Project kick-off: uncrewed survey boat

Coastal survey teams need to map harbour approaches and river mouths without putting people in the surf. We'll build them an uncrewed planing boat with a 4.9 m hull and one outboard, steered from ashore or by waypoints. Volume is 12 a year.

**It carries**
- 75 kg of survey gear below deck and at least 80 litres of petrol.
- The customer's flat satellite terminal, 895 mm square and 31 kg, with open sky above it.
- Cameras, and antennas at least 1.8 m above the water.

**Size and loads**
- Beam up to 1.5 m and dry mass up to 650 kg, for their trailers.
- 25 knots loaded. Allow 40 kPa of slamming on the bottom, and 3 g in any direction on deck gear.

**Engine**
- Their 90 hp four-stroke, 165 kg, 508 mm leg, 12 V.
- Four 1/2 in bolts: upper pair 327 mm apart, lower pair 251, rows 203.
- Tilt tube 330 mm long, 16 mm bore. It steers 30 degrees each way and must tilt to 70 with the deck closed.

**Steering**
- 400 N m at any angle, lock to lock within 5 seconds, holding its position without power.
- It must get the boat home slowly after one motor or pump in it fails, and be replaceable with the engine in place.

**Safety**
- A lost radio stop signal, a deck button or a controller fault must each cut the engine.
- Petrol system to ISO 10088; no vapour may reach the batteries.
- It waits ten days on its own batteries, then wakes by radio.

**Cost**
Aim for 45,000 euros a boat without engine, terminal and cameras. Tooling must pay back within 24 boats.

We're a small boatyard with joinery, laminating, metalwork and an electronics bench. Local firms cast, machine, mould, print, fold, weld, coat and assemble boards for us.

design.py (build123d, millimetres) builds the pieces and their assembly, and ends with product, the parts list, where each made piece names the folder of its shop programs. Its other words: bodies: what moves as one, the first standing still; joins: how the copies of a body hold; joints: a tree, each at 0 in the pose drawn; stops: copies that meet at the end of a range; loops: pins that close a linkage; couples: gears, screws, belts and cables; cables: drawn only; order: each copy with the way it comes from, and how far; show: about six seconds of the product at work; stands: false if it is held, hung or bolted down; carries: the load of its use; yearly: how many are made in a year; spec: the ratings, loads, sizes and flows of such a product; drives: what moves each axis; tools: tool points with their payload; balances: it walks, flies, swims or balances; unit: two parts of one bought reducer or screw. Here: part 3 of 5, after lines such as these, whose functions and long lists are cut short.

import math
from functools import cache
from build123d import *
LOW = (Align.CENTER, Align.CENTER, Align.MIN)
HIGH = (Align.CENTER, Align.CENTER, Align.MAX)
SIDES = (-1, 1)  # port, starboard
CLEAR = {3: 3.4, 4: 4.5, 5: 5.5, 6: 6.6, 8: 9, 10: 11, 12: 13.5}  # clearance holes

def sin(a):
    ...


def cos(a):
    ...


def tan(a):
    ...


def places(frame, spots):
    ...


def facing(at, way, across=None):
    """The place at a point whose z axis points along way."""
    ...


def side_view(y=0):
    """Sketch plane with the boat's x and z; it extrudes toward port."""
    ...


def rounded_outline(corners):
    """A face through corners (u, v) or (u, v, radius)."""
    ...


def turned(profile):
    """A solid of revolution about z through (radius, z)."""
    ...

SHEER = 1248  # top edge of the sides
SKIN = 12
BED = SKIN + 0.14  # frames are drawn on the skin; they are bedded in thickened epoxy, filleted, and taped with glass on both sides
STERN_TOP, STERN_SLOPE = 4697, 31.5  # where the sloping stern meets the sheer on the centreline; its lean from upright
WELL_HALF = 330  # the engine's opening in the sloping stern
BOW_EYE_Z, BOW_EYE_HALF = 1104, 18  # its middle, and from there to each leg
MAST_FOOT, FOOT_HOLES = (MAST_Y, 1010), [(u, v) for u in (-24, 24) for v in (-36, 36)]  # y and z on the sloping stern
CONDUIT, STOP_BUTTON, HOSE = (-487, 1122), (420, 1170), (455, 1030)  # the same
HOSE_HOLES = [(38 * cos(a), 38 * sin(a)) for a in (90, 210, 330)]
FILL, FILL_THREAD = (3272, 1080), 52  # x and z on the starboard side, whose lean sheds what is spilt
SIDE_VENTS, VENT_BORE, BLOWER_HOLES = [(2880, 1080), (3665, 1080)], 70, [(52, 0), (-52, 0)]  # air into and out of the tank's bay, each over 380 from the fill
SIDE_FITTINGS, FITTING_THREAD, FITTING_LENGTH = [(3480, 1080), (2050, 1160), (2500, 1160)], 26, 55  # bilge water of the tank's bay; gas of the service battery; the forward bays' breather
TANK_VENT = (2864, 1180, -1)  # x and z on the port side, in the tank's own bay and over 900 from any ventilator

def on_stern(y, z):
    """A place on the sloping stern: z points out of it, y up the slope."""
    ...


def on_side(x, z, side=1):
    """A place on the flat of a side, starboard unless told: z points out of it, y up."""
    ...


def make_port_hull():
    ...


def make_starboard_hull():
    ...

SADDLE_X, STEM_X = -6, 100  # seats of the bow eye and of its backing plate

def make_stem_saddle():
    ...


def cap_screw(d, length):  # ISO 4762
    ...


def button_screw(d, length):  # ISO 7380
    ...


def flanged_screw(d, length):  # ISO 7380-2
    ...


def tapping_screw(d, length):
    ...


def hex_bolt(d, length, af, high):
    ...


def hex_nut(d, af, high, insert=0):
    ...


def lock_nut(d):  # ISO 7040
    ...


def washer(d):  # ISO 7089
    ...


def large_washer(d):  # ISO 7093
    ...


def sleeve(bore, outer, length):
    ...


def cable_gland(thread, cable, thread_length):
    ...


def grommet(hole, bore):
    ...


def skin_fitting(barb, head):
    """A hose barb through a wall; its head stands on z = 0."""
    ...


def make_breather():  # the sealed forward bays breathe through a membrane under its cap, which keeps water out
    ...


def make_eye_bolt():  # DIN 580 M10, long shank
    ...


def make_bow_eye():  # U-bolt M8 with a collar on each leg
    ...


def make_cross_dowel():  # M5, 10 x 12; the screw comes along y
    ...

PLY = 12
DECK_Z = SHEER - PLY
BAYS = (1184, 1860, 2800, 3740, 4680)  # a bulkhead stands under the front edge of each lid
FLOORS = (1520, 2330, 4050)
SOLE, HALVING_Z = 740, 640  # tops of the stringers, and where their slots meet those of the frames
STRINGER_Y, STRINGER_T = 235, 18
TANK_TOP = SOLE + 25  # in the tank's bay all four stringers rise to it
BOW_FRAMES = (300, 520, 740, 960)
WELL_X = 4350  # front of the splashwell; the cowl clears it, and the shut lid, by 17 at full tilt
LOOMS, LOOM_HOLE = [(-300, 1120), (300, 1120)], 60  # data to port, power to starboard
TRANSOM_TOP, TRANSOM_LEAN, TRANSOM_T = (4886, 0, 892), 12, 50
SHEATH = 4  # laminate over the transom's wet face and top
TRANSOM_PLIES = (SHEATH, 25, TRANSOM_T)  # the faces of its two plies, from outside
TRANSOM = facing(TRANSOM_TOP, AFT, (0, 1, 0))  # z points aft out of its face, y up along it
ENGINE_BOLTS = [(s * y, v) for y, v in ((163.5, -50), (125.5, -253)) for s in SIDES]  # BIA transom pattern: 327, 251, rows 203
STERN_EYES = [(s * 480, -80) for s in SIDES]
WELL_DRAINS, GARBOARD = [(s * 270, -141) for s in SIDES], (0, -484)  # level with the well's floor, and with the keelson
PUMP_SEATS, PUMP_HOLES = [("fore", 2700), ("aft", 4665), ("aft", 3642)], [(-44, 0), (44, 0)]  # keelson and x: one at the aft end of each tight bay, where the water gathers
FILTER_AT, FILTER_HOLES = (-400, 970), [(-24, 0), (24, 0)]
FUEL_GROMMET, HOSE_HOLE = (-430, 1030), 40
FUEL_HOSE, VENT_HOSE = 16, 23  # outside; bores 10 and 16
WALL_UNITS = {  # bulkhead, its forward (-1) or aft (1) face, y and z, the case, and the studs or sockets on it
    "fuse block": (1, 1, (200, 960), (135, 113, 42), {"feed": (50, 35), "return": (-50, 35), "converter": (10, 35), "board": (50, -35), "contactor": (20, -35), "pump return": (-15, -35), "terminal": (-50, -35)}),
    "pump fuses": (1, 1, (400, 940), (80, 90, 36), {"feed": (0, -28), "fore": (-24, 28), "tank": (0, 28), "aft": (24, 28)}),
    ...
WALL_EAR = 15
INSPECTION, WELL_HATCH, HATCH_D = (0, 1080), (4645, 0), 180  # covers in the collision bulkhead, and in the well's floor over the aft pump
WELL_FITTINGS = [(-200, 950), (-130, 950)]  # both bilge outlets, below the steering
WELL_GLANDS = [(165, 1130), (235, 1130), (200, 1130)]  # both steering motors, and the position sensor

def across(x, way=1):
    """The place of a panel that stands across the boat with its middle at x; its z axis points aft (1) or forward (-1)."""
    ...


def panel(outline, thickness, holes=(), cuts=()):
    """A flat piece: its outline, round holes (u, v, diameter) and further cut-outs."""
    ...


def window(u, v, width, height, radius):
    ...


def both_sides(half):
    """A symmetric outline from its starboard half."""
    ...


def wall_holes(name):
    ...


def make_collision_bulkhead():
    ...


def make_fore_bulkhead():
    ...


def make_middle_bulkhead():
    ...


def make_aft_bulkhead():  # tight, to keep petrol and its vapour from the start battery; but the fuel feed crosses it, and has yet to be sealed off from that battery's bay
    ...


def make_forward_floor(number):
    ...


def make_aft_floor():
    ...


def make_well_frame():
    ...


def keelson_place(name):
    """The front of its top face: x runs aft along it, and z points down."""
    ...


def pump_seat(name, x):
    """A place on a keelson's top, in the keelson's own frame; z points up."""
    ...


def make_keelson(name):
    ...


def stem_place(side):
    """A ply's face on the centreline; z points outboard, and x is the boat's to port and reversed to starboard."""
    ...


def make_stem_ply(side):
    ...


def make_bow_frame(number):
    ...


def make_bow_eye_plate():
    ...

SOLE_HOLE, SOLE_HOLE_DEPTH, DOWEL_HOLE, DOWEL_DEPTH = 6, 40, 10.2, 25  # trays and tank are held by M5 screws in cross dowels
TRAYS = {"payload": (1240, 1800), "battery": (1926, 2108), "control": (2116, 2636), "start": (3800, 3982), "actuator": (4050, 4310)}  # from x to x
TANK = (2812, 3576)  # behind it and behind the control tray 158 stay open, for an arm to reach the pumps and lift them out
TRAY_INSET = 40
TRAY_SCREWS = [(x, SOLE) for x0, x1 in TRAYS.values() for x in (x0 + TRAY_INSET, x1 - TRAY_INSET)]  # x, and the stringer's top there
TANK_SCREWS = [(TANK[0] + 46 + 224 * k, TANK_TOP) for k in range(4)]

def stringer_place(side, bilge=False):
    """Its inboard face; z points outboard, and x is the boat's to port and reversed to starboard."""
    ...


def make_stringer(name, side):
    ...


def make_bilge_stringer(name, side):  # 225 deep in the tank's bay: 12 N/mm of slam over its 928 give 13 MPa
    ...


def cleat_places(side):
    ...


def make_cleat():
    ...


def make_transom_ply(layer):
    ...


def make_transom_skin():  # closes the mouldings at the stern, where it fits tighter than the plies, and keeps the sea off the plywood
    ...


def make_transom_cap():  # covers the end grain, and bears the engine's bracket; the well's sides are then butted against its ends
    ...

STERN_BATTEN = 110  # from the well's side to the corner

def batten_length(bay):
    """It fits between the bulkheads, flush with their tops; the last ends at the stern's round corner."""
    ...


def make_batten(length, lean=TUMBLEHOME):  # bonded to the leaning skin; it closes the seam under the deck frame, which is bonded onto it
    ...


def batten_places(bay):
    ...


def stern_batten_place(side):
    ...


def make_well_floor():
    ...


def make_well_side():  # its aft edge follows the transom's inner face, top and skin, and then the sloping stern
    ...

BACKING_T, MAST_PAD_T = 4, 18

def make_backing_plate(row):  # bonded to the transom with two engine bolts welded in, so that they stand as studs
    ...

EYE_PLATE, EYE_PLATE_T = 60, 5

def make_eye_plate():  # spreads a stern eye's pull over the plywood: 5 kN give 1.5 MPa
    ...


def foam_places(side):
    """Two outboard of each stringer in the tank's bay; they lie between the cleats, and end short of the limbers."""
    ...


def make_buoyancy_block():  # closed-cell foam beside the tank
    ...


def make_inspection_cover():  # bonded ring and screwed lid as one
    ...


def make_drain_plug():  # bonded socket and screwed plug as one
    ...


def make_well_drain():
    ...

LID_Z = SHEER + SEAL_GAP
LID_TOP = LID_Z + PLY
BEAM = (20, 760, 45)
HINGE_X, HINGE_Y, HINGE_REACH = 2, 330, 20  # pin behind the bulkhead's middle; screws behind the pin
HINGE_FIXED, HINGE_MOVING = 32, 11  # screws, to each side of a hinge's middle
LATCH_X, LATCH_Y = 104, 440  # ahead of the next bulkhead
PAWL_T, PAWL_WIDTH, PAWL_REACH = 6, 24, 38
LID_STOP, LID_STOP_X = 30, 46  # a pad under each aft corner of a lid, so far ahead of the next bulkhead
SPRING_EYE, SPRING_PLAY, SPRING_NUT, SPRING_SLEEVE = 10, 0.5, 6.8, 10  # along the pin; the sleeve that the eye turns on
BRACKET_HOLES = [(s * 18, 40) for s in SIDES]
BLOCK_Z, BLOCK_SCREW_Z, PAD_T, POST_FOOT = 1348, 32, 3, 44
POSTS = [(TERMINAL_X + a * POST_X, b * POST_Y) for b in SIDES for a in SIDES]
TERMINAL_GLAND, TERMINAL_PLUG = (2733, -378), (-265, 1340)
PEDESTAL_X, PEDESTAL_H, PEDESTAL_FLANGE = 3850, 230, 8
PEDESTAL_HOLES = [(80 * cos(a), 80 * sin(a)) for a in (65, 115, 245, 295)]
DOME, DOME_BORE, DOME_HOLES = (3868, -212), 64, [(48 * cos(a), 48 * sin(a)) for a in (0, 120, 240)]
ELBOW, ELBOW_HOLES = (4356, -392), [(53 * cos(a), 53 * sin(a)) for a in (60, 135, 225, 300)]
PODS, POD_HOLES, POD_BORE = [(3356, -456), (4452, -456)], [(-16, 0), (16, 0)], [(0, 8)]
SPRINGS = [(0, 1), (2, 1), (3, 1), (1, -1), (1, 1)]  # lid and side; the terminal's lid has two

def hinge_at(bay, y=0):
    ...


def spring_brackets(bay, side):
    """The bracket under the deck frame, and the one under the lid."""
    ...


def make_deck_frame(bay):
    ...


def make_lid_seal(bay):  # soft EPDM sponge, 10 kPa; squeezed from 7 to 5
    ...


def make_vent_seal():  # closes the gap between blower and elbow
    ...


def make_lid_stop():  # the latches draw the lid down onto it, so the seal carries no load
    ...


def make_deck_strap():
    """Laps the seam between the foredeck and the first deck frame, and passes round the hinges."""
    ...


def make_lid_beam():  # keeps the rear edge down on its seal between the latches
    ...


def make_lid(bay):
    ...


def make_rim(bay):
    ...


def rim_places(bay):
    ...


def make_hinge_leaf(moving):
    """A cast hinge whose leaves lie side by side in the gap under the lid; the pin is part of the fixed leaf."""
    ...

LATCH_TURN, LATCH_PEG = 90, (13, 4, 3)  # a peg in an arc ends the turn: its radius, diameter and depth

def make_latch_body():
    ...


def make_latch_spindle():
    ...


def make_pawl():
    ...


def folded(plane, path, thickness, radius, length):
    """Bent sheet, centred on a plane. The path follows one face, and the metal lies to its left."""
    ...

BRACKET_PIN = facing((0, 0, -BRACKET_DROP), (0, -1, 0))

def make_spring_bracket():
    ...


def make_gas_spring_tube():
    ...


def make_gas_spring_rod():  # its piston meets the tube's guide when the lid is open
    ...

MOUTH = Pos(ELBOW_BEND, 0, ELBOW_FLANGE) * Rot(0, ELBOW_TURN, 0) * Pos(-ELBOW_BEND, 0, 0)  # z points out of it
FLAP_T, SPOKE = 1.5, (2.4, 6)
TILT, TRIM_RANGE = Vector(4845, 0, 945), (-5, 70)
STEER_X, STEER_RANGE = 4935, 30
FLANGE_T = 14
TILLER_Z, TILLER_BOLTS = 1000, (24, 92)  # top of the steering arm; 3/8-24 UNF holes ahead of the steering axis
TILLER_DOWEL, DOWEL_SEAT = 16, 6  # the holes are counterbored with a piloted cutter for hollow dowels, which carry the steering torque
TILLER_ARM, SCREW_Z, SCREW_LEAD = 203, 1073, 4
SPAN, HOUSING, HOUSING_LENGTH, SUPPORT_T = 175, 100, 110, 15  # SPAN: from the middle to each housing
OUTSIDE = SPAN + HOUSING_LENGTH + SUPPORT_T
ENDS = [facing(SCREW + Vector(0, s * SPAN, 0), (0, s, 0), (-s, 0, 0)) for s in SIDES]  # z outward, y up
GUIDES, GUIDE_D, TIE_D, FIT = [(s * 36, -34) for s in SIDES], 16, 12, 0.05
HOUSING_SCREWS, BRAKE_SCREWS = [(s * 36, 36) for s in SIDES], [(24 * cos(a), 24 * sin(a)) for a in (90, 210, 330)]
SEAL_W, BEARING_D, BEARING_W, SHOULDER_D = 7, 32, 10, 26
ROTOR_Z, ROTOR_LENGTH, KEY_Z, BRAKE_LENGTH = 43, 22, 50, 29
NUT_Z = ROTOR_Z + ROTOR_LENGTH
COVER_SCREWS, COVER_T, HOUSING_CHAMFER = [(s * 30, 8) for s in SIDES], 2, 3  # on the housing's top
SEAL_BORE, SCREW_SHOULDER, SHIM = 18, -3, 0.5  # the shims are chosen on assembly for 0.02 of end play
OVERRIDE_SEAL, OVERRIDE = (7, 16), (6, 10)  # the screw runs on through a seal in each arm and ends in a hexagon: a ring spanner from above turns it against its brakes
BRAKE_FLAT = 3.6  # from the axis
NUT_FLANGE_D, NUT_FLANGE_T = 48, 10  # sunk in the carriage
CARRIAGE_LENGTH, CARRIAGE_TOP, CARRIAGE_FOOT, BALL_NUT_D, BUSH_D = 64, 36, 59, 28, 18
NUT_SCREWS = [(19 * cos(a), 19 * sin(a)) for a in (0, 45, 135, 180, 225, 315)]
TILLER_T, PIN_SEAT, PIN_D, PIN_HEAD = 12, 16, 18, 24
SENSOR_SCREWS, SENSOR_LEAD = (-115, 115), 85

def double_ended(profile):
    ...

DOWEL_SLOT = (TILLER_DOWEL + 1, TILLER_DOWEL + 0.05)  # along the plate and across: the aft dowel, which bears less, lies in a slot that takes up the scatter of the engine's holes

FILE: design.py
TILLER_SEATS = [(-TILLER_BOLTS[1], 0, TILLER_DOWEL), (-TILLER_ARM, 0, PIN_SEAT)]  # the forward dowel and the pin


def tiller_outline():
    return rounded_outline([(-4, -27, 12), (-4, 27, 12), (-TILLER_ARM - 22, 22, 20), (-TILLER_ARM - 22, -22, 20)])


def make_tiller_plate():
    with BuildSketch() as slot:
        with Locations((-TILLER_BOLTS[0], 0)):
            SlotOverall(*DOWEL_SLOT)
    return panel(tiller_outline(), TILLER_T, TILLER_SEATS, [slot.sketch])


COVER_OUT = HOUSING / 2 + COVER_T
COVER_FOLD = (Plane.XZ, [(COVER_OUT, -20), (COVER_OUT, COVER_OUT), (-COVER_OUT, COVER_OUT), (-COVER_OUT, -20)], COVER_T, 2, 2 * SPAN + 32)
COVER_HOLES = [(x, s * (SPAN + z), COVER_OUT) for s in SIDES for x, z in COVER_SCREWS]


def make_actuator_cover():
    with BuildPart() as cover:
        add(folded(*COVER_FOLD))
        for d, spots in ((CLEAR[5], COVER_HOLES), (CLEAR[4], [(0, y, COVER_OUT) for y in SENSOR_SCREWS]), (9, [(0, SENSOR_LEAD, COVER_OUT)])):
            with Locations(spots):
                Hole(d / 2, COVER_T)
    return cover.part


def make_position_sensor():
    with BuildPart() as sensor:
        Box(16, 260, 12, align=HIGH)
        with Locations([(0, y) for y in SENSOR_SCREWS]):
            Hole(2, 10)
        with Locations((0, SENSOR_LEAD)):
            Cylinder(4, 10, align=LOW)
    return sensor.part


def make_ball_screw():
    """Rolled 16 x 4; each end has a keyed journal below the thread's root, M12 x 1, a flatted stub for the brake, the land of a seal and a hexagon."""
    land, tip = OVERRIDE_SEAL[0] / 2, OUTSIDE - SPAN + 2
    end = [(8, SCREW_SHOULDER), (6, SCREW_SHOULDER), (6, NUT_Z + 8), (4, NUT_Z + 8), (4, HOUSING_LENGTH - 2.5), (land, HOUSING_LENGTH - 2), (land, tip)]
    with BuildPart() as screw:
        add(double_ended([(r, SPAN + z) for r, z in end]))
        for s in SIDES:
            with BuildSketch(Plane.XZ.offset(-3.5)):
                with Locations((0, s * (SPAN + KEY_Z))):
                    SlotOverall(16, 4, rotation=90)
            extrude(amount=-4, mode=Mode.SUBTRACT)
            with Locations((0, BRAKE_FLAT + 1, s * (SPAN + HOUSING_LENGTH - 10))):
                Box(8, 2, 30, mode=Mode.SUBTRACT)
            with BuildSketch(Plane.XY.offset(s * (SPAN + tip))):
                RegularPolygon(OVERRIDE[0] / 2, 6, major_radius=False)
            extrude(amount=s * OVERRIDE[1])
    return screw.part


def make_ball_nut():
    with BuildPart() as nut:
        with BuildSketch():
            Circle(NUT_FLANGE_D / 2)
            Rectangle(50, 40, mode=Mode.INTERSECT)
            with Locations(NUT_SCREWS):
                Circle(CLEAR[5] / 2, mode=Mode.SUBTRACT)
        extrude(amount=NUT_FLANGE_T)
        Cylinder(BALL_NUT_D / 2 - 0.01, 40, align=HIGH)
        Hole(8.05)
    return nut.part


def make_key():  # DIN 6885 A 4 x 4 x 16
    with BuildPart() as key:
        with BuildSketch():
            SlotOverall(16, 4)
        extrude(amount=4)
    return key.part


def make_shaft_seal(bore, outer):
    section = [(0, 3), (0.35, 5.5), (0.35, SEAL_W), (1, SEAL_W), (1, 0), (0.8, 0), (0.8, 4.5), (0.5, 4.5), (0.35, 1), (0, 1)]  # from the lip (0) to the seat (1)
    return turned([((bore + share * (outer - bore)) / 2, z) for share, z in section])


def make_stator():
    return turned([(25.5, 0), (26.5, 0), (26.5, -5, 2), (32.5, -5, 2), (32.5, 0), (35, 0), (35, 18), (32.5, 18), (32.5, 23, 2), (26.5, 23, 2), (26.5, 18), (25.5, 18)])


def make_brake():
    with BuildPart() as brake:
        add(turned([(7.5, 0), (28, 0), (28, BRAKE_LENGTH, 1), (7.5, BRAKE_LENGTH), (7.5, 8.1), (20.5, 8.1), (20.5, 2.9), (7.5, 2.9)]))
        with Locations(BRAKE_SCREWS):
            Hole(1.6)
    return brake.part


def make_brake_disc():
    with BuildPart() as disc:
        add(turned([(0, 3), (20, 3), (20, 8), (7, 8), (7, 13), (0, 13)]))
        with BuildSketch():
            Circle(4.01)
            with Locations((0, BRAKE_FLAT + 1.02)):
                Rectangle(8, 2, mode=Mode.SUBTRACT)
        extrude(amount=13, mode=Mode.SUBTRACT)
    return disc.part


# ---------------------------------------------------------------- fuel tank, 98 litres, hung between the stringers
SHEET, SHEET_R = 3, 3
TRAY_HALF = 250
TANK_X, TANK_LENGTH, TANK_HALF, TANK_KEEL, TANK_RISE = sum(TANK) / 2, TANK[1] - TANK[0], 220, 425, 20
TANK_CHINE = TANK_KEEL + TANK_HALF * tan(TANK_RISE)
TANK_FOLD = (Plane.YZ, [(-TANK_HALF, TANK_TOP), (-TANK_HALF, TANK_CHINE), (0, TANK_KEEL), (TANK_HALF, TANK_CHINE), (TANK_HALF, TANK_TOP)], SHEET, SHEET_R, TANK_LENGTH)
BOSSES, BOSS_H, BOSS_SPIGOT, BOSS_THREAD = (FILL[0] - TANK_X, 180, 320, -330), 14, 50, 42  # fill neck, sender, pickup, vent; M42 x 2
BOSS_PROFILE = [(BOSS_SPIGOT / 2 - 0.1, -SHEET), (BOSS_SPIGOT / 2 - 0.1, 0), (30, 0), (30, BOSS_H - 1), (29, BOSS_H)]
BAFFLE_TABS, TAB_WIDTH = (-110, 110), 40  # they are welded in slots of the top
ON_BOSSES = [Pos(TANK_X + x, 0, TANK_TOP + SHEET + BOSS_H) for x in BOSSES]
SENDER_LENGTH, PICKUP_LENGTH = 325, 343


def make_tank_shell():
    return folded(*TANK_FOLD)


def tank_section():
    inset = SHEET + 0.1
    keel, half = TANK_KEEL + inset / cos(TANK_RISE), TANK_HALF - inset
    return both_sides([(0, keel, SHEET_R), (half, keel + half * tan(TANK_RISE), SHEET_R), (half, TANK_TOP)])


def make_tank_end():
    return panel(tank_section(), SHEET)


def make_tank_baffle():
    outline = tank_section() + [window(y, TANK_TOP, TAB_WIDTH, 2 * SHEET, 0) for y in BAFFLE_TABS]
    return panel(outline, SHEET, [(0, TANK_KEEL + 32, 40), (0, TANK_TOP - 30, 40), (-110, 610, 70), (110, 610, 70)])


def make_tank_top():
    holes = [(x - TANK_X, s * STRINGER_Y, CLEAR[5]) for x, _ in TANK_SCREWS for s in SIDES] + [(x, 0, BOSS_SPIGOT) for x in BOSSES]
    return panel(window(0, 0, TANK_LENGTH, 2 * TRAY_HALF, 5), SHEET, holes, [window(SHEET / 2, y, SHEET + 0.2, TAB_WIDTH + 0.2, 0) for y in BAFFLE_TABS])


def make_tank_boss():
    return turned([(BOSS_THREAD / 2, -SHEET), *BOSS_PROFILE, (BOSS_THREAD / 2, BOSS_H)])


def tank_fitting(pipe, length, head):
    return turned([(0, -length), (pipe / 2, -length), (pipe / 2, -12), (BOSS_THREAD / 2, -12), (BOSS_THREAD / 2, 0), (29, 0), (29, head, 3), (0, head)])


def make_filler_cap():
    with BuildPart() as cap:
        add(tank_fitting(30, 16, 14))
        with Locations((0, 0, 14)):
            Box(54, 10, 14, align=LOW)
    return cap.part


FILL_HOSE, FILL_HEAD, FILL_LENGTH = 38, 4, 70  # its bore
NECK, NECK_LENGTH = facing((0, 0, 45), (0, sin(55), cos(55))), 80


def make_fuel_fill():
    """Through the side; the cap screws into its mouth."""
    barb, outer = FILL_HOSE / 2, FILL_THREAD / 2
    return turned([(barb - 3, -FILL_LENGTH), (barb, -FILL_LENGTH), (barb, -30), (outer, -24), (outer, 0), (38, 0), (38, FILL_HEAD, 2), (BOSS_THREAD / 2, FILL_HEAD), (BOSS_THREAD / 2, -14), (barb - 3, -24)])


def make_fill_neck():
    with BuildPart() as neck:
        add(tank_fitting(FILL_HOSE, 16, 8))
        Cylinder(FILL_HOSE / 2 + 4, 70, align=LOW)
        with Locations(NECK):
            Cylinder(FILL_HOSE / 2, NECK_LENGTH, align=LOW)
            Cylinder(FILL_HOSE / 2 - 3, NECK_LENGTH, align=LOW, mode=Mode.SUBTRACT)
        with Locations((0, 0, 60)):
            Cylinder(FILL_HOSE / 2 - 2.5, 80, align=HIGH, mode=Mode.SUBTRACT)
    return neck.part


def make_fuel_sender():
    return tank_fitting(16, SENDER_LENGTH, 16)


def tank_elbow(bore, length):
    """A pipe into the tank, with a valve in its head and a hose barb to port."""
    with BuildPart() as elbow:
        add(tank_fitting(bore + 4, length, 8))
        Cylinder(bore / 2 + 7, 44, align=LOW)
        with Locations(facing((0, 0, 30), (0, -1, 0))):
            Cylinder(bore / 2 + 1.5, 45, align=LOW)
            Cylinder(bore / 2, 45, align=LOW, mode=Mode.SUBTRACT)
        with Locations((0, 0, 30)):
            Hole(bore / 2, length + 30)
    return elbow.part


# ---------------------------------------------------------------- trays and what stands on them
LIP, BATTERY_LIP, PAYLOAD_LIP, ANCHOR_LIP = 22, 32, 45, 50  # the payload tray also rests on the fore floor
BATTERY, BATTERY_Y, BATTERY_POSTS = (168, 260, 210), -45, [(52, s * 95) for s in SIDES]  # minus, plus
STRAP_FOOT, STRAP_WIDTH, STRAP_PAD, STRAP_GAP = 30, 40, 3, 2.4
STRAP_SIDE = BATTERY[1] / 2 + SHEET + 0.5
STRAP_HOLES = [(0, s * (STRAP_SIDE + 17)) for s in SIDES]
STRAP_FOLD = (Plane.YZ, [(s * y, z) for s in SIDES for y, z in [(STRAP_SIDE - SHEET, BATTERY[2] + STRAP_GAP), (STRAP_SIDE - SHEET, 0), (STRAP_SIDE + STRAP_FOOT, 0)][::s]], SHEET, SHEET_R, STRAP_WIDTH)
BOX, BOX_WALL, BOX_FLOOR, BOX_BOSS, GASKET_T, GASKET_GAP = (280, 200, 64), 6, 9, 15, 3, 2
BOX_SCREWS = [(a * (BOX[0] / 2 - 7), b * (BOX[1] / 2 - 7)) for a in (-1, 0, 1) for b in SIDES]
BOX_GLANDS = [facing((BOX[0] / 2, y, 42), (1, 0, 0)) for y in range(-65, 66, 26)] + [facing((x, -BOX[1] / 2, 42), (0, -1, 0)) for x in (40, 90, -30, -65, -100)]
BOARD_SIDES, BOARD_ENDS, BOARD_T, BOARD_AT, STANDOFF_H = (-75, 75), (-70, 90), 2, (-52, -10), 8  # its edges along x and along y
BOARD_HOLES = [(u - 5 * a, v - 5 * b) for u, a in zip(BOARD_SIDES, SIDES) for v, b in zip(BOARD_ENDS, SIDES)] + [(2, 30), (-6, -36), (32, -65), (-70, 16)]
BOARD_STUDS = {"J1": ((-66, 56), (0, 0, 1), 5), "J20": ((-66, 38), (0, 0, 1), 5)}  # plus and minus: M4 studs for 85 A, which take the 4 mm2 feed on ring lugs from above
BOARD_PLUGS = {  # connector: pin 1 on the board, the side that its wires come from, and the gland that they leave by
    **{f"J{k + 2}": ((-49 + 21 * k, 79), (0, 1, 0), gland) for k, gland in enumerate((6, 8, 7, 10))},
    "J6": ((-62, -63), (0, 0, 1), 6),
    "J8": ((12, 12), (0, 0, 1), 4),
    "J9": ((12, 21), (0, 0, 1), 9),
    "J10": ((68, -4), (1, 0, 0), 4),
    **{f"J{k + 11}": ((14 + 32 * k, -62), (0, -1, 0), 4) for k in range(2)},
    **{f"J{k + 13}": ((-22 + 13 * k, -63), (0, 0, 1), 4) for k in range(2)},
    **{f"J{k + 15}": ((-36 + 21 * k, 27), (0, -1, 0), 7) for k in range(2)},
    "J17": ((68, -24), (1, 0, 0), 4),
    "J18": ((-69, -2), (0, 0, 1), 7),
    "J19": ((-46, -63), (0, 0, 1), 4),
    "J21": ((38, 85), (0, 0, 1), 7),
}
DRIVERS, DRIVER_HOLES, DRIVER_H = [(78, s * 38) for s in SIDES], [(s * 38, 0) for s in SIDES], 22
STRIP, STRIP_X = (12, 50, 8), -24  # a driver's terminal strip
ROUTER_ANTENNA = (40, 0)  # its socket, on top
ACTUATOR_AXIS, ACTUATOR_STROKE, ACTUATOR_NOSE = 26, 70, 80
PUSH_RODS = {"throttle": (-60, 0), "shift": (60, ACTUATOR_STROKE / 2)}  # x on the tray; how far the rod is out

UNITS = {  # tray, place on it, size, and the M5 holes in the underside
    "isolator": ("battery", (0, 175), (68, 68, 48), [(s * 24, s * 24) for s in SIDES]),
    "box": ("control", (-100, 120), BOX, [at for at in BOX_SCREWS if at[0]]),
    "computer": ("control", (-150, -120), (180, 120, 56), [(a * 75, b * 45) for a in SIDES for b in SIDES]),
    "router": ("control", (130, -150), (130, 100, 36), [(s * 50, 0) for s in SIDES]),
    "converter": ("control", (130, -25), (140, 76, 42), [(s * 55, 0) for s in SIDES]),
    "contactor": ("control", (205, 75), (70, 56, 58), [(s * 24, 0) for s in SIDES]),
    "charge relay": ("control", (205, 180), (70, 70, 50), [(s * 24, 0) for s in SIDES]),
    **{name: ("actuator", (x, 0), None, [(0, y) for y in (-85, 60)]) for name, (x, _) in PUSH_RODS.items()},
}


def tray_place(name):
    return Pos(sum(TRAYS[name]) / 2, 0, SOLE)


def unit_place(name, tray=None):
    return tray_place(tray or UNITS[name][0]) * Pos(*UNITS[name][1], SHEET)


def unit_holes(tray):
    return [(at[0] + u, at[1] + v) for on, at, _, holes in UNITS.values() if on == tray for u, v in holes]


def tray_fold(name):
    length = TRAYS[name][1] - TRAYS[name][0]
    if name == "actuator":
        return Plane.YZ, [(-TRAY_HALF, LIP), (-TRAY_HALF, 0), (TRAY_HALF, 0), (TRAY_HALF, ANCHOR_LIP)], SHEET, SHEET_R, length
    lip = {"battery": BATTERY_LIP, "payload": PAYLOAD_LIP}.get(name, LIP)
    return Plane.XZ, [(-length / 2, lip), (-length / 2, 0), (length / 2, 0), (length / 2, lip)], SHEET, SHEET_R, 2 * TRAY_HALF


def make_tray(name):
    half = (TRAYS[name][1] - TRAYS[name][0]) / 2
    wide = {"battery": [(u, BATTERY_Y + v) for u, v in STRAP_HOLES], "payload": [(u, v) for u in range(-200, 201, 100) for v in range(-150, 151, 100)]}
    with BuildPart() as tray:
        add(folded(*tray_fold(name)))
        for d, spots in ((CLEAR[5], [(a * (half - TRAY_INSET), b * STRINGER_Y) for a in SIDES for b in SIDES] + unit_holes(name)), (CLEAR[6], wide.get(name, []))):
            if spots:
                with Locations([(*at, SHEET) for at in spots]):
                    Hole(d / 2, SHEET)
        if name == "actuator":  # its tall lip anchors the control cables
            with Locations([facing((x, TRAY_HALF, SHEET + ACTUATOR_AXIS), (0, 1, 0)) for x, _ in PUSH_RODS.values()]):
                Hole(6.25, SHEET)
    return tray.part


def make_battery():
    with BuildPart() as battery:
        Box(*BATTERY, align=LOW)
        fillet(battery.edges().group_by(Axis.Z)[-1] + battery.edges().filter_by(Axis.Z), 5)
        with Locations([(*at, BATTERY[2]) for at in BATTERY_POSTS]):
            Cylinder(9, 4, align=LOW)
            Cylinder(4, 18, align=LOW)
    return battery.part


def make_terminal_fuse():
    with BuildPart() as fuse:
        Box(24, 24, 22, align=LOW)
        with Locations(facing((0, 0, 0), (0, 0, -1))):
            Hole(4, 16)
    return fuse.part


def make_battery_strap():
    with BuildPart() as strap:
        add(folded(*STRAP_FOLD))
        with Locations([(*at, SHEET) for at in STRAP_HOLES]):
            Hole(CLEAR[6] / 2, SHEET)
    return strap.part


def make_strap_pad():
    return panel(window(0, 0, STRAP_WIDTH, BATTERY[1] - 20, 3), STRAP_PAD)


def cased(name, fins=0, sockets=(), studs=()):
    """A bought unit in its case, with cooling fins, sockets on its aft face and terminal studs on top."""
    _, _, (length, width, height), holes = UNITS[name]
    with BuildPart() as unit:
        with BuildSketch():
            RectangleRounded(length, width, 6)
        extrude(amount=height)
        if fins:
            with Locations((0, 0, height)):
                with GridLocations(0, width / (fins + 1), 1, fins):
                    Box(length, 6, 20, mode=Mode.SUBTRACT)
        for y in sockets:
            with Locations(facing((length / 2, y, 16), (1, 0, 0))):
                Cylinder(8, 22, align=LOW)
        for at in studs:
            with Locations((*at, height)):
                Cylinder(7, 14, align=LOW)
        with Locations([facing((*at, 0), (0, 0, -1)) for at in holes]):
            Hole(2.5, 9)
    return unit.part


def make_isolator():
    with BuildPart() as isolator:
        add(cased("isolator", studs=[(25, s * 25) for s in SIDES]))
        with Locations((0, 0, UNITS["isolator"][2][2])):
            Cylinder(24, 8, align=LOW)
            Box(48, 12, 26, align=LOW)
    return isolator.part


def box_room():
    """The inside of the control box, round the six bosses of its lid screws."""
    x, y, b = BOX[0] / 2 - BOX_WALL, BOX[1] / 2 - BOX_WALL, BOX_BOSS - BOX_WALL
    quarter = [(8, y - b, 2), (8, y, 6.5), (x - b, y, 6.5), (x - b, y - b, 2), (x, y - b, 6.5)]
    return both_sides([*((u, -v, r) for u, v, r in quarter), *quarter[::-1]])


def make_control_box():
    with BuildPart() as box:
        Box(*BOX, align=LOW)
        with BuildSketch(Plane.XY.offset(BOX_FLOOR)):
            add(box_room())
        extrude(amount=BOX[2], mode=Mode.SUBTRACT)
        with Locations([(*at, BOX[2]) for at in BOX_SCREWS]):
            Hole(2, 10)
        with Locations([facing((*at, 0), (0, 0, -1)) for at in UNITS["box"][3]]):
            Hole(2.5, 9)
        with Locations([(*at, BOX_FLOOR) for at in box_floor_holes()]):
            Hole(1.5, 6)
        with Locations(BOX_GLANDS):
            Hole(8, BOX_WALL + 3)
    return box.part


def box_floor_holes():
    return [(BOARD_AT[0] + u, BOARD_AT[1] + v) for u, v in BOARD_HOLES] + [(x + u, y + v) for x, y in DRIVERS for u, v in DRIVER_HOLES]


def make_box_lid():
    return panel(window(0, 0, *BOX[:2], 2), SHEET, [(*at, CLEAR[4]) for at in BOX_SCREWS])


def make_box_gasket():  # closed-cell EPDM sponge, soft enough that the lid stays flat between its screws
    return panel(window(0, 0, *BOX[:2], 2), GASKET_T, [(*at, CLEAR[4]) for at in BOX_SCREWS], [box_room()])


def make_power_board():
    (x0, x1), (y0, y1) = BOARD_SIDES, BOARD_ENDS
    return panel(rounded_outline([(x0, y0), (x1, y0), (x1, y1), (x0, y1)]), BOARD_T, [(*at, 3.2) for at in BOARD_HOLES])


def make_standoff():
    with BuildPart() as standoff:
        add(hex_bolt(3, 5, 5.5, STANDOFF_H))
        with Locations((0, 0, STANDOFF_H)):
            Hole(1.5, 6)
    return standoff.part


def make_motor_driver():
    with BuildPart() as driver:
        Box(86, 62, 3.5, align=LOW)
        Box(66, 62, DRIVER_H, align=LOW)
        with Locations((STRIP_X, 0, DRIVER_H)):
            Box(*STRIP, align=LOW)
        with Locations(DRIVER_HOLES):
            Hole(CLEAR[3] / 2)
    return driver.part


def make_cable_actuator():
    """Motor, gear case and tube of a 12 V screw actuator; the tube runs along y."""
    with BuildPart() as case:
        with BuildSketch(side_view(ACTUATOR_NOSE)):
            with Locations((0, 22)):
                RectangleRounded(36, 44, 5)
        extrude(amount=180)
        with BuildSketch(side_view(-70)):
            with Locations((0, 43)):
                RectangleRounded(42, 86, 12)
        extrude(amount=32)
        with Locations(facing((0, -70, 65), (0, 1, 0))):
            Cylinder(19, 85, align=LOW)
        add(facing((0, ACTUATOR_NOSE, ACTUATOR_AXIS), (0, 1, 0)) * turned([(0, -30 - ACTUATOR_STROKE), (11, -30 - ACTUATOR_STROKE), (11, -10), (7.05, -10), (7.05, 0), (0, 0)]), mode=Mode.SUBTRACT)
        with Locations([facing((*at, 0), (0, 0, -1)) for at in UNITS["shift"][3]]):
            Hole(2.5, 9)
    return case.part


def make_actuator_rod():
    """Its tip is at z = 0; its nut meets the ends of the tube."""
    back = -40 - ACTUATOR_STROKE
    return turned([(0, back), (10.9, back), (10.9, back + 20), (7, back + 20), (7, 0), (2.5, 0), (2.5, -12), (0, -12)])


def rod_tip(name):
    return unit_place(name) * facing((0, ACTUATOR_NOSE + 10 + PUSH_RODS[name][1], ACTUATOR_AXIS), (0, 1, 0))


def cable_anchor(name):
    return unit_place(name) * facing((0, TRAY_HALF, ACTUATOR_AXIS), (0, 1, 0))


def make_cable_sleeve():
    return turned([(2.55, -80), (4.5, -80), (4.5, -16), (6, -16), (6, 0), (10, 0), (10, 6), (6, 6), (6, 60), (0, 60), (0, 40), (2.55, 40)])


def make_cable_core():
    return turned([(0, -10), (2.5, -10), (2.5, 115), (0, 115)])


def on_bulkhead(bay, way, at):
    """A place on the forward (-1) or aft (1) face of a bulkhead: z points out of it, y up."""
    return facing((BAYS[bay] + way * PLY / 2, *at), (way, 0, 0), (0, way, 0))


PUMPS = [keelson_place(name) * pump_seat(name, x) for name, x in PUMP_SEATS]
PUMP_H, PUMP_BARB, PUMP_LEAD = 110, (0, -10), (0, 14)
FILTER = on_bulkhead(3, -1, FILTER_AT)
HANGER_T, HANGER_REACH = 3, 42


def make_bilge_pump():  # only its strainer is screwed down; the body with the level switch unclips from it by hand
    with BuildPart() as pump:
        with BuildSketch():
            SlotCenterToCenter(2 * PUMP_HOLES[1][0], 16)
            with Locations(PUMP_HOLES):
                Circle(CLEAR[4] / 2, mode=Mode.SUBTRACT)
        extrude(amount=HANGER_T)
        add(turned([(0, 0), (35, 0), (35, 26), (30, 30), (30, PUMP_H, 8), (0, PUMP_H)]))
        with Locations((*PUMP_BARB, PUMP_H)):
            Cylinder(9.5, 28, align=LOW)
    return pump.part


def make_fuel_filter():
    with BuildPart() as unit:
        add(panel(window(0, -18, 64, 56, 6), HANGER_T, [(*at, CLEAR[4]) for at in FILTER_HOLES]))
        with Locations((0, -34, 0)):
            Box(30, 24, HANGER_REACH, align=LOW)
        add(facing((0, -18, HANGER_REACH), (0, 1, 0)) * turned([(0, -160), (36, -160, 14), (36, -36), (33, -34), (33, 0, 5), (0, 0)]))
        with Locations(facing((0, -34, HANGER_REACH), (1, 0, 0))):
            Cylinder(5.5, 124)  # both barbs
    return unit.part


def wall_place(name):
    return on_bulkhead(*WALL_UNITS[name][:3])


def make_wall_unit(name):
    """A bought unit on a flange with two ears."""
    (width, height, depth), studs = WALL_UNITS[name][3:]
    with BuildPart() as unit:
        add(panel(window(0, 0, width + 2 * WALL_EAR, height, 8), HANGER_T, [(*at, CLEAR[4]) for at in wall_holes(name)]))
        with BuildSketch():
            RectangleRounded(width, height, 8)
        extrude(amount=depth)
        with Locations([(*at, depth) for at in studs.values()]):
            Cylinder(7, 14, align=LOW)
    return unit.part


DUCT_D, BLOWER_LENGTH, SPIGOT_LENGTH = 76, 130, 40


def duct_flange(length):
    with BuildPart() as flange:
        with BuildSketch():
            SlotOverall(124, 40)
            Circle(DUCT_D / 2)
            with Locations(BLOWER_HOLES):
                Circle(CLEAR[4] / 2, mode=Mode.SUBTRACT)
        extrude(amount=HANGER_T)
        Cylinder(DUCT_D / 2, length, align=LOW)
        Hole(VENT_BORE / 2)
    return flange.part


def make_blower():
    with BuildPart() as blower:
        add(duct_flange(BLOWER_LENGTH))
        with Locations((0, 0, BLOWER_LENGTH / 2)):
            Cylinder(18, 70)
            Box(72, 3, 40)
    return blower.part


def make_side_vent():
    with BuildPart() as vent:
        Sphere(42)
        Sphere(39, mode=Mode.SUBTRACT)
        Box(60, 100, 60, align=(Align.MIN, Align.CENTER, Align.MIN), mode=Mode.INTERSECT)
        add(sleeve(VENT_BORE, 124, HANGER_T))
        with Locations(BLOWER_HOLES):
            Hole(CLEAR[4] / 2)
    return vent.part


def make_hose_flange():  # the hose is clipped over its 2 in spigot
    with BuildPart() as flange:
        add(turned([(22, -SKIN), (25.5, -SKIN), (25.5, 0), (46, 0), (46, 4, 2), (25.4, 4), (25.4, 34), (22, 34)]))
        with Locations([(*at, 4) for at in HOSE_HOLES]):
            Hole(CLEAR[4] / 2, 4)
    return flange.part


def make_stop_plate():  # the button clamps a panel of 5 at most
    return sleeve(22.3, 64, SHEET)


def make_stop_button():
    return turned([(0, -47), (11, -47), (11, 0), (14.75, 0), (14.75, 11), (9, 11), (9, 20), (20, 20), (20, 39, 8), (0, 39)])


# ---------------------------------------------------------------- where the copies stand
DOWN, LIDS = Rot(180, 0, 0), range(4)
EYES = places(TRANSOM, STERN_EYES)
EYE_SEATS = [eye * DOWN * Pos(0, 0, TRANSOM_T) for eye in EYES]
BOW_EYE, BOW_EYE_PLATE = facing((SADDLE_X, 0, BOW_EYE_Z), (-1, 0, 0), (0, 0, 1)), facing((STEM_X, 0, BOW_EYE_Z), (1, 0, 0), (0, 0, 1))
SIDE_OUTLETS, VENTS = ([on_side(*at) for at in spots] for spots in ([*SIDE_FITTINGS, TANK_VENT], SIDE_VENTS))
IN_VENTS = [vent * Pos(0, 0, -BED) * DOWN for vent in VENTS]
ON_FLAP = Pos(*ELBOW, LID_TOP) * MOUTH * Pos(0, 0, FLAP_T)
ON_FLANGES = [TRANSOM * Pos(*at, FLANGE_T) for at in ENGINE_BOLTS]
HINGES = [Pos(hinge_at(bay, s * HINGE_Y)) for bay in LIDS for s in SIDES]
LATCHES = [Pos(BAYS[bay + 1] - LATCH_X, s * LATCH_Y, LID_TOP) for bay in LIDS for s in SIDES]
UNDER_PAWLS = [latch * Pos(0, 0, DECK_Z - LID_TOP - 0.05 - PAWL_T) * DOWN for latch in LATCHES]
BRACKETS = [[spring_brackets(*spring)[which] for spring in SPRINGS] for which in (0, 1)]
BLOCKS = [Location((x, y, BLOCK_Z), (0, 0, 180 * (y > 0))) for x, y in POSTS]
ON_PEDESTAL, ON_DOME, ON_ELBOW, *ON_PODS = (Pos(*at, LID_TOP) for at in ((PEDESTAL_X, 0), DOME, ELBOW, *PODS))
BLOWERS = [Pos(*ELBOW, DECK_Z) * DOWN, IN_VENTS[1]]
BATTERY_TRAYS = ("battery", "start")
BATTERIES = [tray_place(name) * Pos(0, BATTERY_Y, SHEET) for name in BATTERY_TRAYS]
IN_BOX = unit_place("box")
ON_BOARD = IN_BOX * Pos(*BOARD_AT, BOX_FLOOR + STANDOFF_H)
BRAKES = [end * Pos(0, 0, HOUSING_LENGTH) * Rot(0, 180, 0) for end in ENDS]
TIE_SEATS = [end * Pos(*at, OUTSIDE - SPAN) for end in ENDS for at in GUIDES]
TILT_SEATS = [facing(TILT + Vector(0, s * OUTSIDE, 0), (0, s, 0)) for s in SIDES]
TILLER = Pos(STEER_X, 0, TILLER_Z)
TILLER_PIN = TILLER * Pos(-TILLER_ARM, 0, TILLER_T) * DOWN
BEAMS = [*(x - LATCH_X for x in BAYS[1:4]), WELL_X - 122]
IN_WELL = facing((WELL_X, 0, 0), (1, 0, 0), (0, 1, 0))
DECK_GLANDS = [Pos(*TERMINAL_GLAND, LID_TOP), *places(IN_WELL, WELL_GLANDS)]
UNDER_FOOT = [on_stern(*MAST_FOOT) * Pos(*at, -BED - MAST_PAD_T) * DOWN for at in FOOT_HOLES]
UNDER_FLANGE = [on_stern(*HOSE) * Pos(*at, -BED) * DOWN for at in HOSE_HOLES]
UNDER_POSTS = [Pos(*at, LID_Z) * DOWN for at in POSTS]
UNDER_PEDESTAL = [ON_PEDESTAL * Pos(*at, -PLY) * DOWN for at in PEDESTAL_HOLES]

if __name__ == "__main__":
    here = Location()
    eye_bolt, latch_body, latch_spindle, spring_bracket = make_eye_bolt(), make_latch_body(), make_latch_spindle(), make_spring_bracket()
    spring_tube, spring_rod = make_gas_spring_tube(), make_gas_spring_rod()
    fixed_leaf, moving_leaf, long_rim, long_seal = make_hinge_leaf(False), make_hinge_leaf(True), make_rim(1), make_lid_seal(1)
    m5x10, short_screw, long_screw, cross_dowel, blower = button_screw(5, 10), tapping_screw(4.2, 13), tapping_screw(4.8, 25), make_cross_dowel(), make_blower()
    assembly = Compound(children=[
        here * make_port_hull(),  # Port hull-1
        here * make_starboard_hull(),  # Starboard hull-1
        here * make_stem_saddle(),  # Stem saddle-1
        BOW_EYE * make_bow_eye(),  # Bow eye-1
        BOW_EYE_PLATE * make_bow_eye_plate(),  # Bow eye plate-1
        *[BOW_EYE_PLATE * Pos(s * BOW_EYE_HALF, 0, BACKING_T) * lock_nut(8) for s in SIDES],  # Bow eye nut
        stem_place(-1) * make_stem_ply(-1),  # Port stem-1
        stem_place(1) * make_stem_ply(1),  # Starboard stem-1
        across(BOW_FRAMES[0], -1) * make_bow_frame(0),  # First bow frame-1
        across(BOW_FRAMES[1], -1) * make_bow_frame(1),  # Second bow frame-1
        across(BOW_FRAMES[2], -1) * make_bow_frame(2),  # Third bow frame-1
        across(BOW_FRAMES[3], -1) * make_bow_frame(3),  # Fourth bow frame-1
        keelson_place("fore") * make_keelson("fore"),  # Fore keelson-1
        keelson_place("aft") * make_keelson("aft"),  # Aft keelson-1
        *[eye * eye_bolt for eye in EYES],  # Eye bolt
        *[seat * make_eye_plate() for seat in EYE_SEATS],  # Eye plate
        *[seat * Pos(0, 0, EYE_PLATE_T) * washer(10) for seat in EYE_SEATS],  # Eye washer
        *[seat * Pos(0, 0, EYE_PLATE_T + 2) * lock_nut(10) for seat in EYE_SEATS],  # Eye nut
        across(BAYS[0], -1) * make_collision_bulkhead(),  # Collision bulkhead-1
        across(BAYS[1], -1) * make_fore_bulkhead(),  # Fore bulkhead-1
        across(BAYS[2]) * make_middle_bulkhead(),  # Middle bulkhead-1
        across(BAYS[3]) * make_aft_bulkhead(),  # Aft bulkhead-1
        across(FLOORS[0], -1) * make_forward_floor(0),  # Fore floor-1
        across(FLOORS[1], -1) * make_forward_floor(1),  # Middle floor-1
        across(FLOORS[2]) * make_aft_floor(),  # Aft floor-1
        across(WELL_X - PLY / 2) * make_well_frame(),  # Well frame-1
        stringer_place(-1) * make_stringer("fore", -1),  # Port fore stringer-1
        stringer_place(1) * make_stringer("fore", 1),  # Starboard fore stringer-1
        stringer_place(-1) * make_stringer("aft", -1),  # Port aft stringer-1
        stringer_place(1) * make_stringer("aft", 1),  # Starboard aft stringer-1
        stringer_place(-1, True) * make_bilge_stringer("fore", -1),  # Port fore bilge stringer-1
        stringer_place(1, True) * make_bilge_stringer("fore", 1),  # Starboard fore bilge stringer-1
        stringer_place(-1, True) * make_bilge_stringer("aft", -1),  # Port aft bilge stringer-1
        stringer_place(1, True) * make_bilge_stringer("aft", 1),  # Starboard aft bilge stringer-1
        *[place * make_cleat() for s in SIDES for place in cleat_places(s)],  # Cleat
        *[place * make_batten(batten_length(0)) for place in batten_places(0)],  # Short deck batten
        *[place * make_batten(batten_length(1)) for bay in (1, 2) for place in batten_places(bay)],  # Long deck batten
        *[place * make_batten(batten_length(3)) for place in batten_places(3)],  # Aft deck batten
        *[stern_batten_place(s) * make_batten(STERN_BATTEN, STERN_SLOPE) for s in SIDES],  # Stern batten
        TRANSOM * Pos(0, 0, -SHEATH) * make_transom_skin(),  # Transom skin-1
        TRANSOM * Pos(0, 0, -TRANSOM_PLIES[1]) * make_transom_ply(0),  # Outer transom-1
        TRANSOM * Pos(0, 0, -TRANSOM_T) * make_transom_ply(1),  # Inner transom-1
        TRANSOM * Location((0, -SHEATH, -TRANSOM_T / 2), (-90, 0, 0)) * make_transom_cap(),  # Transom cap-1
        Pos(0, 0, SOLE + PLY) * DOWN * make_well_floor(),  # Well floor-1
        *[Location(side_view(y)) * make_well_side() for y in (-WELL_HALF, WELL_HALF + PLY)],  # Well side
        TRANSOM * Pos(0, 0, -TRANSOM_T - BACKING_T) * make_backing_plate(0),  # Upper backing plate-1
        TRANSOM * Pos(0, 0, -TRANSOM_T - BACKING_T) * make_backing_plate(1),  # Lower backing plate-1
        *[TRANSOM * Pos(*at, -TRANSOM_T - BACKING_T) * DOWN * hex_bolt(12.7, 88.9, 19, 8) for at in ENGINE_BOLTS],  # Engine bolt
        *[seat * washer(12) for seat in ON_FLANGES],  # Engine washer
        *[seat * Pos(0, 0, 2.5) * hex_nut(12.7, 19, 11, 4) for seat in ON_FLANGES],  # Engine nut
        *[place * make_buoyancy_block() for s in SIDES for place in foam_places(s)],  # Buoyancy block
        *[place * make_inspection_cover() for place in (on_bulkhead(0, 1, INSPECTION), Pos(*WELL_HATCH, SOLE + PLY))],  # Inspection cover
        TRANSOM * Pos(*GARBOARD) * make_drain_plug(),  # Drain plug-1
        *[TRANSOM * Pos(*at) * make_well_drain() for at in WELL_DRAINS],  # Well drain
        *[across(x) * Pos(*at) * grommet(LOOM_HOLE, LOOM_HOLE - 8) for x in BAYS[1:4] for at in LOOMS],  # Loom grommet
        across(BAYS[3]) * Pos(*FUEL_GROMMET) * grommet(HOSE_HOLE, FUEL_HOSE),  # Fuel grommet-1
        *[place * skin_fitting(19, 5) for place in (*places(IN_WELL, WELL_FITTINGS), SIDE_OUTLETS[0])],  # Bilge outlet
        SIDE_OUTLETS[3] * skin_fitting(16, 14),  # Vent outlet-1
        SIDE_OUTLETS[1] * skin_fitting(8, 8),  # Battery vent-1
        SIDE_OUTLETS[2] * make_breather(),  # Breather-1
        *[seat * DOWN * hex_nut(FITTING_THREAD, 32, 7) for seat in (*places(IN_WELL * Pos(0, 0, -PLY), WELL_FITTINGS), *(place * Pos(0, 0, -BED) for place in SIDE_OUTLETS))],  # Outlet nut
        on_side(*FILL) * make_fuel_fill(),  # Fuel fill-1
        on_side(*FILL) * Pos(0, 0, -BED) * DOWN * hex_nut(FILL_THREAD, 62, 9),  # Fill nut-1
        on_side(*FILL) * Pos(0, 0, FILL_HEAD) * make_filler_cap(),  # Filler cap-1
        *[vent * make_side_vent() for vent in VENTS],  # Side vent
        IN_VENTS[0] * duct_flange(SPIGOT_LENGTH),  # Duct flange-1
        *[vent * Pos(*at, HANGER_T) * button_screw(4, 25) for vent in VENTS for at in BLOWER_HOLES],  # Vent screw
        *[seat * Pos(*at, HANGER_T) * lock_nut(4) for seat in IN_VENTS for at in BLOWER_HOLES],  # Vent nut

        Pos(TANK_X, 0, 0) * make_tank_shell(),  # Tank shell-1
        *[Location(Plane.YZ.offset(x)) * make_tank_end() for x in (TANK[0], TANK[1] - SHEET)],  # Tank end
        Location(Plane.YZ.offset(TANK_X)) * make_tank_baffle(),  # Tank baffle-1
        Pos(TANK_X, 0, TANK_TOP) * make_tank_top(),  # Tank top-1
        *[boss * Pos(0, 0, -BOSS_H) * make_tank_boss() for boss in ON_BOSSES],  # Tank boss
        ON_BOSSES[0] * make_fill_neck(),  # Fill neck-1
        ON_BOSSES[1] * make_fuel_sender(),  # Fuel sender-1
        ON_BOSSES[2] * tank_elbow(8, PICKUP_LENGTH),  # Fuel pickup-1
        ON_BOSSES[3] * tank_elbow(14, 16),  # Vent valve-1
        FILTER * make_fuel_filter(),  # Fuel filter-1
        *[pump * make_bilge_pump() for pump in PUMPS],  # Bilge pump
        *[pump * Pos(*at, HANGER_T) * short_screw for pump in PUMPS for at in PUMP_HOLES],  # Pump screw
        *[FILTER * Pos(*at, HANGER_T) * short_screw for at in FILTER_HOLES],  # Filter screw
        wall_place("fuse block") * make_wall_unit("fuse block"),  # Fuse block-1
        wall_place("pump fuses") * make_wall_unit("pump fuses"),  # Pump fuse block-1
        wall_place("terminal relay") * make_wall_unit("terminal relay"),  # Terminal relay-1
        wall_place("stop receiver") * make_wall_unit("stop receiver"),  # Stop receiver-1
        wall_place("gateway") * make_wall_unit("gateway"),  # Engine gateway-1
        *[wall_place(name) * Pos(*at, HANGER_T) * short_screw for name in WALL_UNITS for at in wall_holes(name)],  # Wall screw
        tray_place("payload") * make_tray("payload"),  # Payload tray-1
        *[tray_place(name) * make_tray("battery") for name in BATTERY_TRAYS],  # Battery tray
        tray_place("control") * make_tray("control"),  # Control tray-1
        tray_place("actuator") * make_tray("actuator"),  # Actuator tray-1
        *[Pos(x, s * STRINGER_Y, top + SHEET) * cap_screw(5, 35) for x, top in TRAY_SCREWS + TANK_SCREWS for s in SIDES],  # Stringer screw
        *[Location((x, s * STRINGER_Y, top - DOWEL_DEPTH), (-90 * s, 0, 0)) * cross_dowel for s in SIDES for x, top in TRAY_SCREWS + TANK_SCREWS],  # Cross dowel
        *[place * make_battery() for place in BATTERIES],  # Battery
        *[place * Pos(*BATTERY_POSTS[1], BATTERY[2] + 4) * make_terminal_fuse() for place in BATTERIES],  # Battery fuse
        *[place * Pos(*BATTERY_POSTS[0], BATTERY[2] + 4) * lock_nut(8) for place in BATTERIES],  # Battery nut
        *[place * Pos(0, 0, BATTERY[2]) * make_strap_pad() for place in BATTERIES],  # Strap pad
        *[place * make_battery_strap() for place in BATTERIES],  # Battery strap
        *[place * Pos(*at, SHEET) * button_screw(6, 16) for place in BATTERIES for at in STRAP_HOLES],  # Strap screw
        *[place * Pos(*at, -SHEET) * DOWN * lock_nut(6) for place in BATTERIES for at in STRAP_HOLES],  # Strap nut
        *[unit_place("isolator", name) * make_isolator() for name in BATTERY_TRAYS],  # Isolator
        *[tray_place(name) * Pos(*at) * DOWN * m5x10 for name in BATTERY_TRAYS for at in unit_holes("battery")],  # Isolator screw
        unit_place("computer") * cased("computer", fins=8, sockets=(-36, 0, 36)),  # Autopilot computer-1

        unit_place("router") * cased("router", sockets=range(-36, 37, 18), studs=[ROUTER_ANTENNA]),  # Router-1
        unit_place("converter") * cased("converter", fins=5, sockets=(-18, 18)),  # Converter-1
        unit_place("contactor") * cased("contactor", studs=[(0, s * 15) for s in SIDES]),  # Contactor-1
        unit_place("charge relay") * cased("charge relay", studs=[(0, s * 20) for s in SIDES]),  # Charge relay-1
        *[tray_place("control") * Pos(*at) * DOWN * m5x10 for at in unit_holes("control")],  # Unit screw
        IN_BOX * make_control_box(),  # Control box-1
        *[IN_BOX * gland * cable_gland(16, 10, 8) for gland in BOX_GLANDS],  # Box gland
        *[ON_BOARD * Pos(*at, -STANDOFF_H) * make_standoff() for at in BOARD_HOLES],  # Standoff
        ON_BOARD * make_power_board(),  # Power board-1
        *[ON_BOARD * Pos(*at, BOARD_T) * cap_screw(3, 6) for at in BOARD_HOLES],  # Board screw
        *[IN_BOX * Pos(*at, BOX_FLOOR) * make_motor_driver() for at in DRIVERS],  # Steering driver
        *[IN_BOX * Pos(*at, BOX_FLOOR + 3.5) * cap_screw(3, 8) for at in box_floor_holes()[len(BOARD_HOLES):]],  # Driver screw
        IN_BOX * Pos(0, 0, BOX[2]) * make_box_gasket(),  # Box gasket-1
        IN_BOX * Pos(0, 0, BOX[2] + GASKET_GAP) * make_box_lid(),  # Box lid-1
        *[IN_BOX * Pos(*at, BOX[2] + GASKET_GAP + SHEET) * button_screw(4, 12) for at in BOX_SCREWS],  # Box screw
        *[unit_place(name) * make_cable_actuator() for name in PUSH_RODS],  # Cable actuator
        *[rod_tip(name) * make_actuator_rod() for name in PUSH_RODS],  # Actuator rod
        *[tray_place("actuator") * Pos(*at) * DOWN * m5x10 for at in unit_holes("actuator")],  # Actuator screw
        *[cable_anchor(name) * make_cable_sleeve() for name in PUSH_RODS],  # Cable sleeve
        *[rod_tip(name) * make_cable_core() for name in PUSH_RODS],  # Cable core
        *[cable_anchor(name) * Pos(0, 0, -SHEET) * DOWN * hex_nut(12, 18, 6) for name in PUSH_RODS],  # Sleeve nut

        Pos(0, 0, DECK_Z) * make_deck_frame(0),  # Payload deck frame-1
        Pos(0, 0, DECK_Z) * make_deck_frame(1),  # Control deck frame-1
        Pos(0, 0, DECK_Z) * make_deck_frame(2),  # Tank deck frame-1
        Pos(0, 0, DECK_Z) * make_deck_frame(3),  # Aft deck frame-1
        Pos(BAYS[0], 0, SHEER) * make_lid_seal(0),  # Payload lid seal-1
        *[Pos(x, 0, SHEER) * long_seal for x in BAYS[1:3]],  # Long lid seal
        Pos(BAYS[3], 0, SHEER) * make_lid_seal(3),  # Aft lid seal-1
        Pos(*ELBOW, SHEER) * make_vent_seal(),  # Vent seal-1
        *[Pos(x - LID_STOP_X, s * LATCH_Y, SHEER) * make_lid_stop() for x in BAYS[1:] for s in SIDES],  # Lid stop
        Pos(0, 0, SHEER + 0.12) * make_deck_strap(),  # Deck strap-1
        Pos(0, 0, LID_Z) * make_lid(0),  # Payload lid-1
        Pos(0, 0, LID_Z) * make_lid(1),  # Control lid-1
        Pos(0, 0, LID_Z) * make_lid(2),  # Tank lid-1
        Pos(0, 0, LID_Z) * make_lid(3),  # Aft lid-1
        *[Pos(x, 0, LID_Z - BEAM[2] / 2) * make_lid_beam() for x in BEAMS],  # Lid beam
        *[place * make_rim(0) for place in rim_places(0)],  # Short rim
        *[place * long_rim for bay in LIDS[1:] for place in rim_places(bay)],  # Long rim
        *[hinge * fixed_leaf for hinge in HINGES],  # Fixed leaf
        *[hinge * moving_leaf for hinge in HINGES],  # Moving leaf
        *[hinge * Pos(HINGE_REACH, s * HINGE_FIXED, DECK_Z - LID_Z) * DOWN * flanged_screw(5, 12) for hinge in HINGES for s in SIDES],  # Frame hinge screw
        *[hinge * Pos(HINGE_REACH, s * HINGE_MOVING, PLY) * flanged_screw(5, 12) for hinge in HINGES for s in SIDES],  # Lid hinge screw
        *[latch * Rot(0, 0, -LATCH_TURN * (k % 2)) * latch_body for k, latch in enumerate(LATCHES)],  # Latch body
        *[latch * latch_spindle for latch in LATCHES],  # Latch spindle
        *[latch * Pos(0, 0, -PLY) * DOWN * hex_nut(20, 30, 10) for latch in LATCHES],  # Latch nut
        *[seat * Pos(0, 0, -PAWL_T) * make_pawl() for seat in UNDER_PAWLS],  # Pawl
        *[seat * large_washer(5) for seat in UNDER_PAWLS],  # Pawl washer
        *[seat * Pos(0, 0, 1) * button_screw(5, 12) for seat in UNDER_PAWLS],  # Pawl screw
        *[place * spring_bracket for place in BRACKETS[0] + BRACKETS[1]],  # Spring bracket
        *[place * Pos(*at, PLY) * flanged_screw(6, 18) for place in BRACKETS[0] + BRACKETS[1] for at in BRACKET_HOLES],  # Bracket screw
        *[place * BRACKET_PIN * hex_nut(8, 13, SPRING_NUT) for place in BRACKETS[0] + BRACKETS[1]],  # Spring nut
        *[place * BRACKET_PIN * Pos(0, 0, SPRING_NUT) * sleeve(8.1, SPRING_SLEEVE, SPRING_EYE + SPRING_PLAY) for place in BRACKETS[0] + BRACKETS[1]],  # Spring sleeve
        *[place * BRACKET_PIN * Pos(0, 0, SPRING_NUT + SPRING_EYE + SPRING_PLAY) * cap_screw(8, 25) for place in BRACKETS[0] + BRACKETS[1]],  # Spring pin
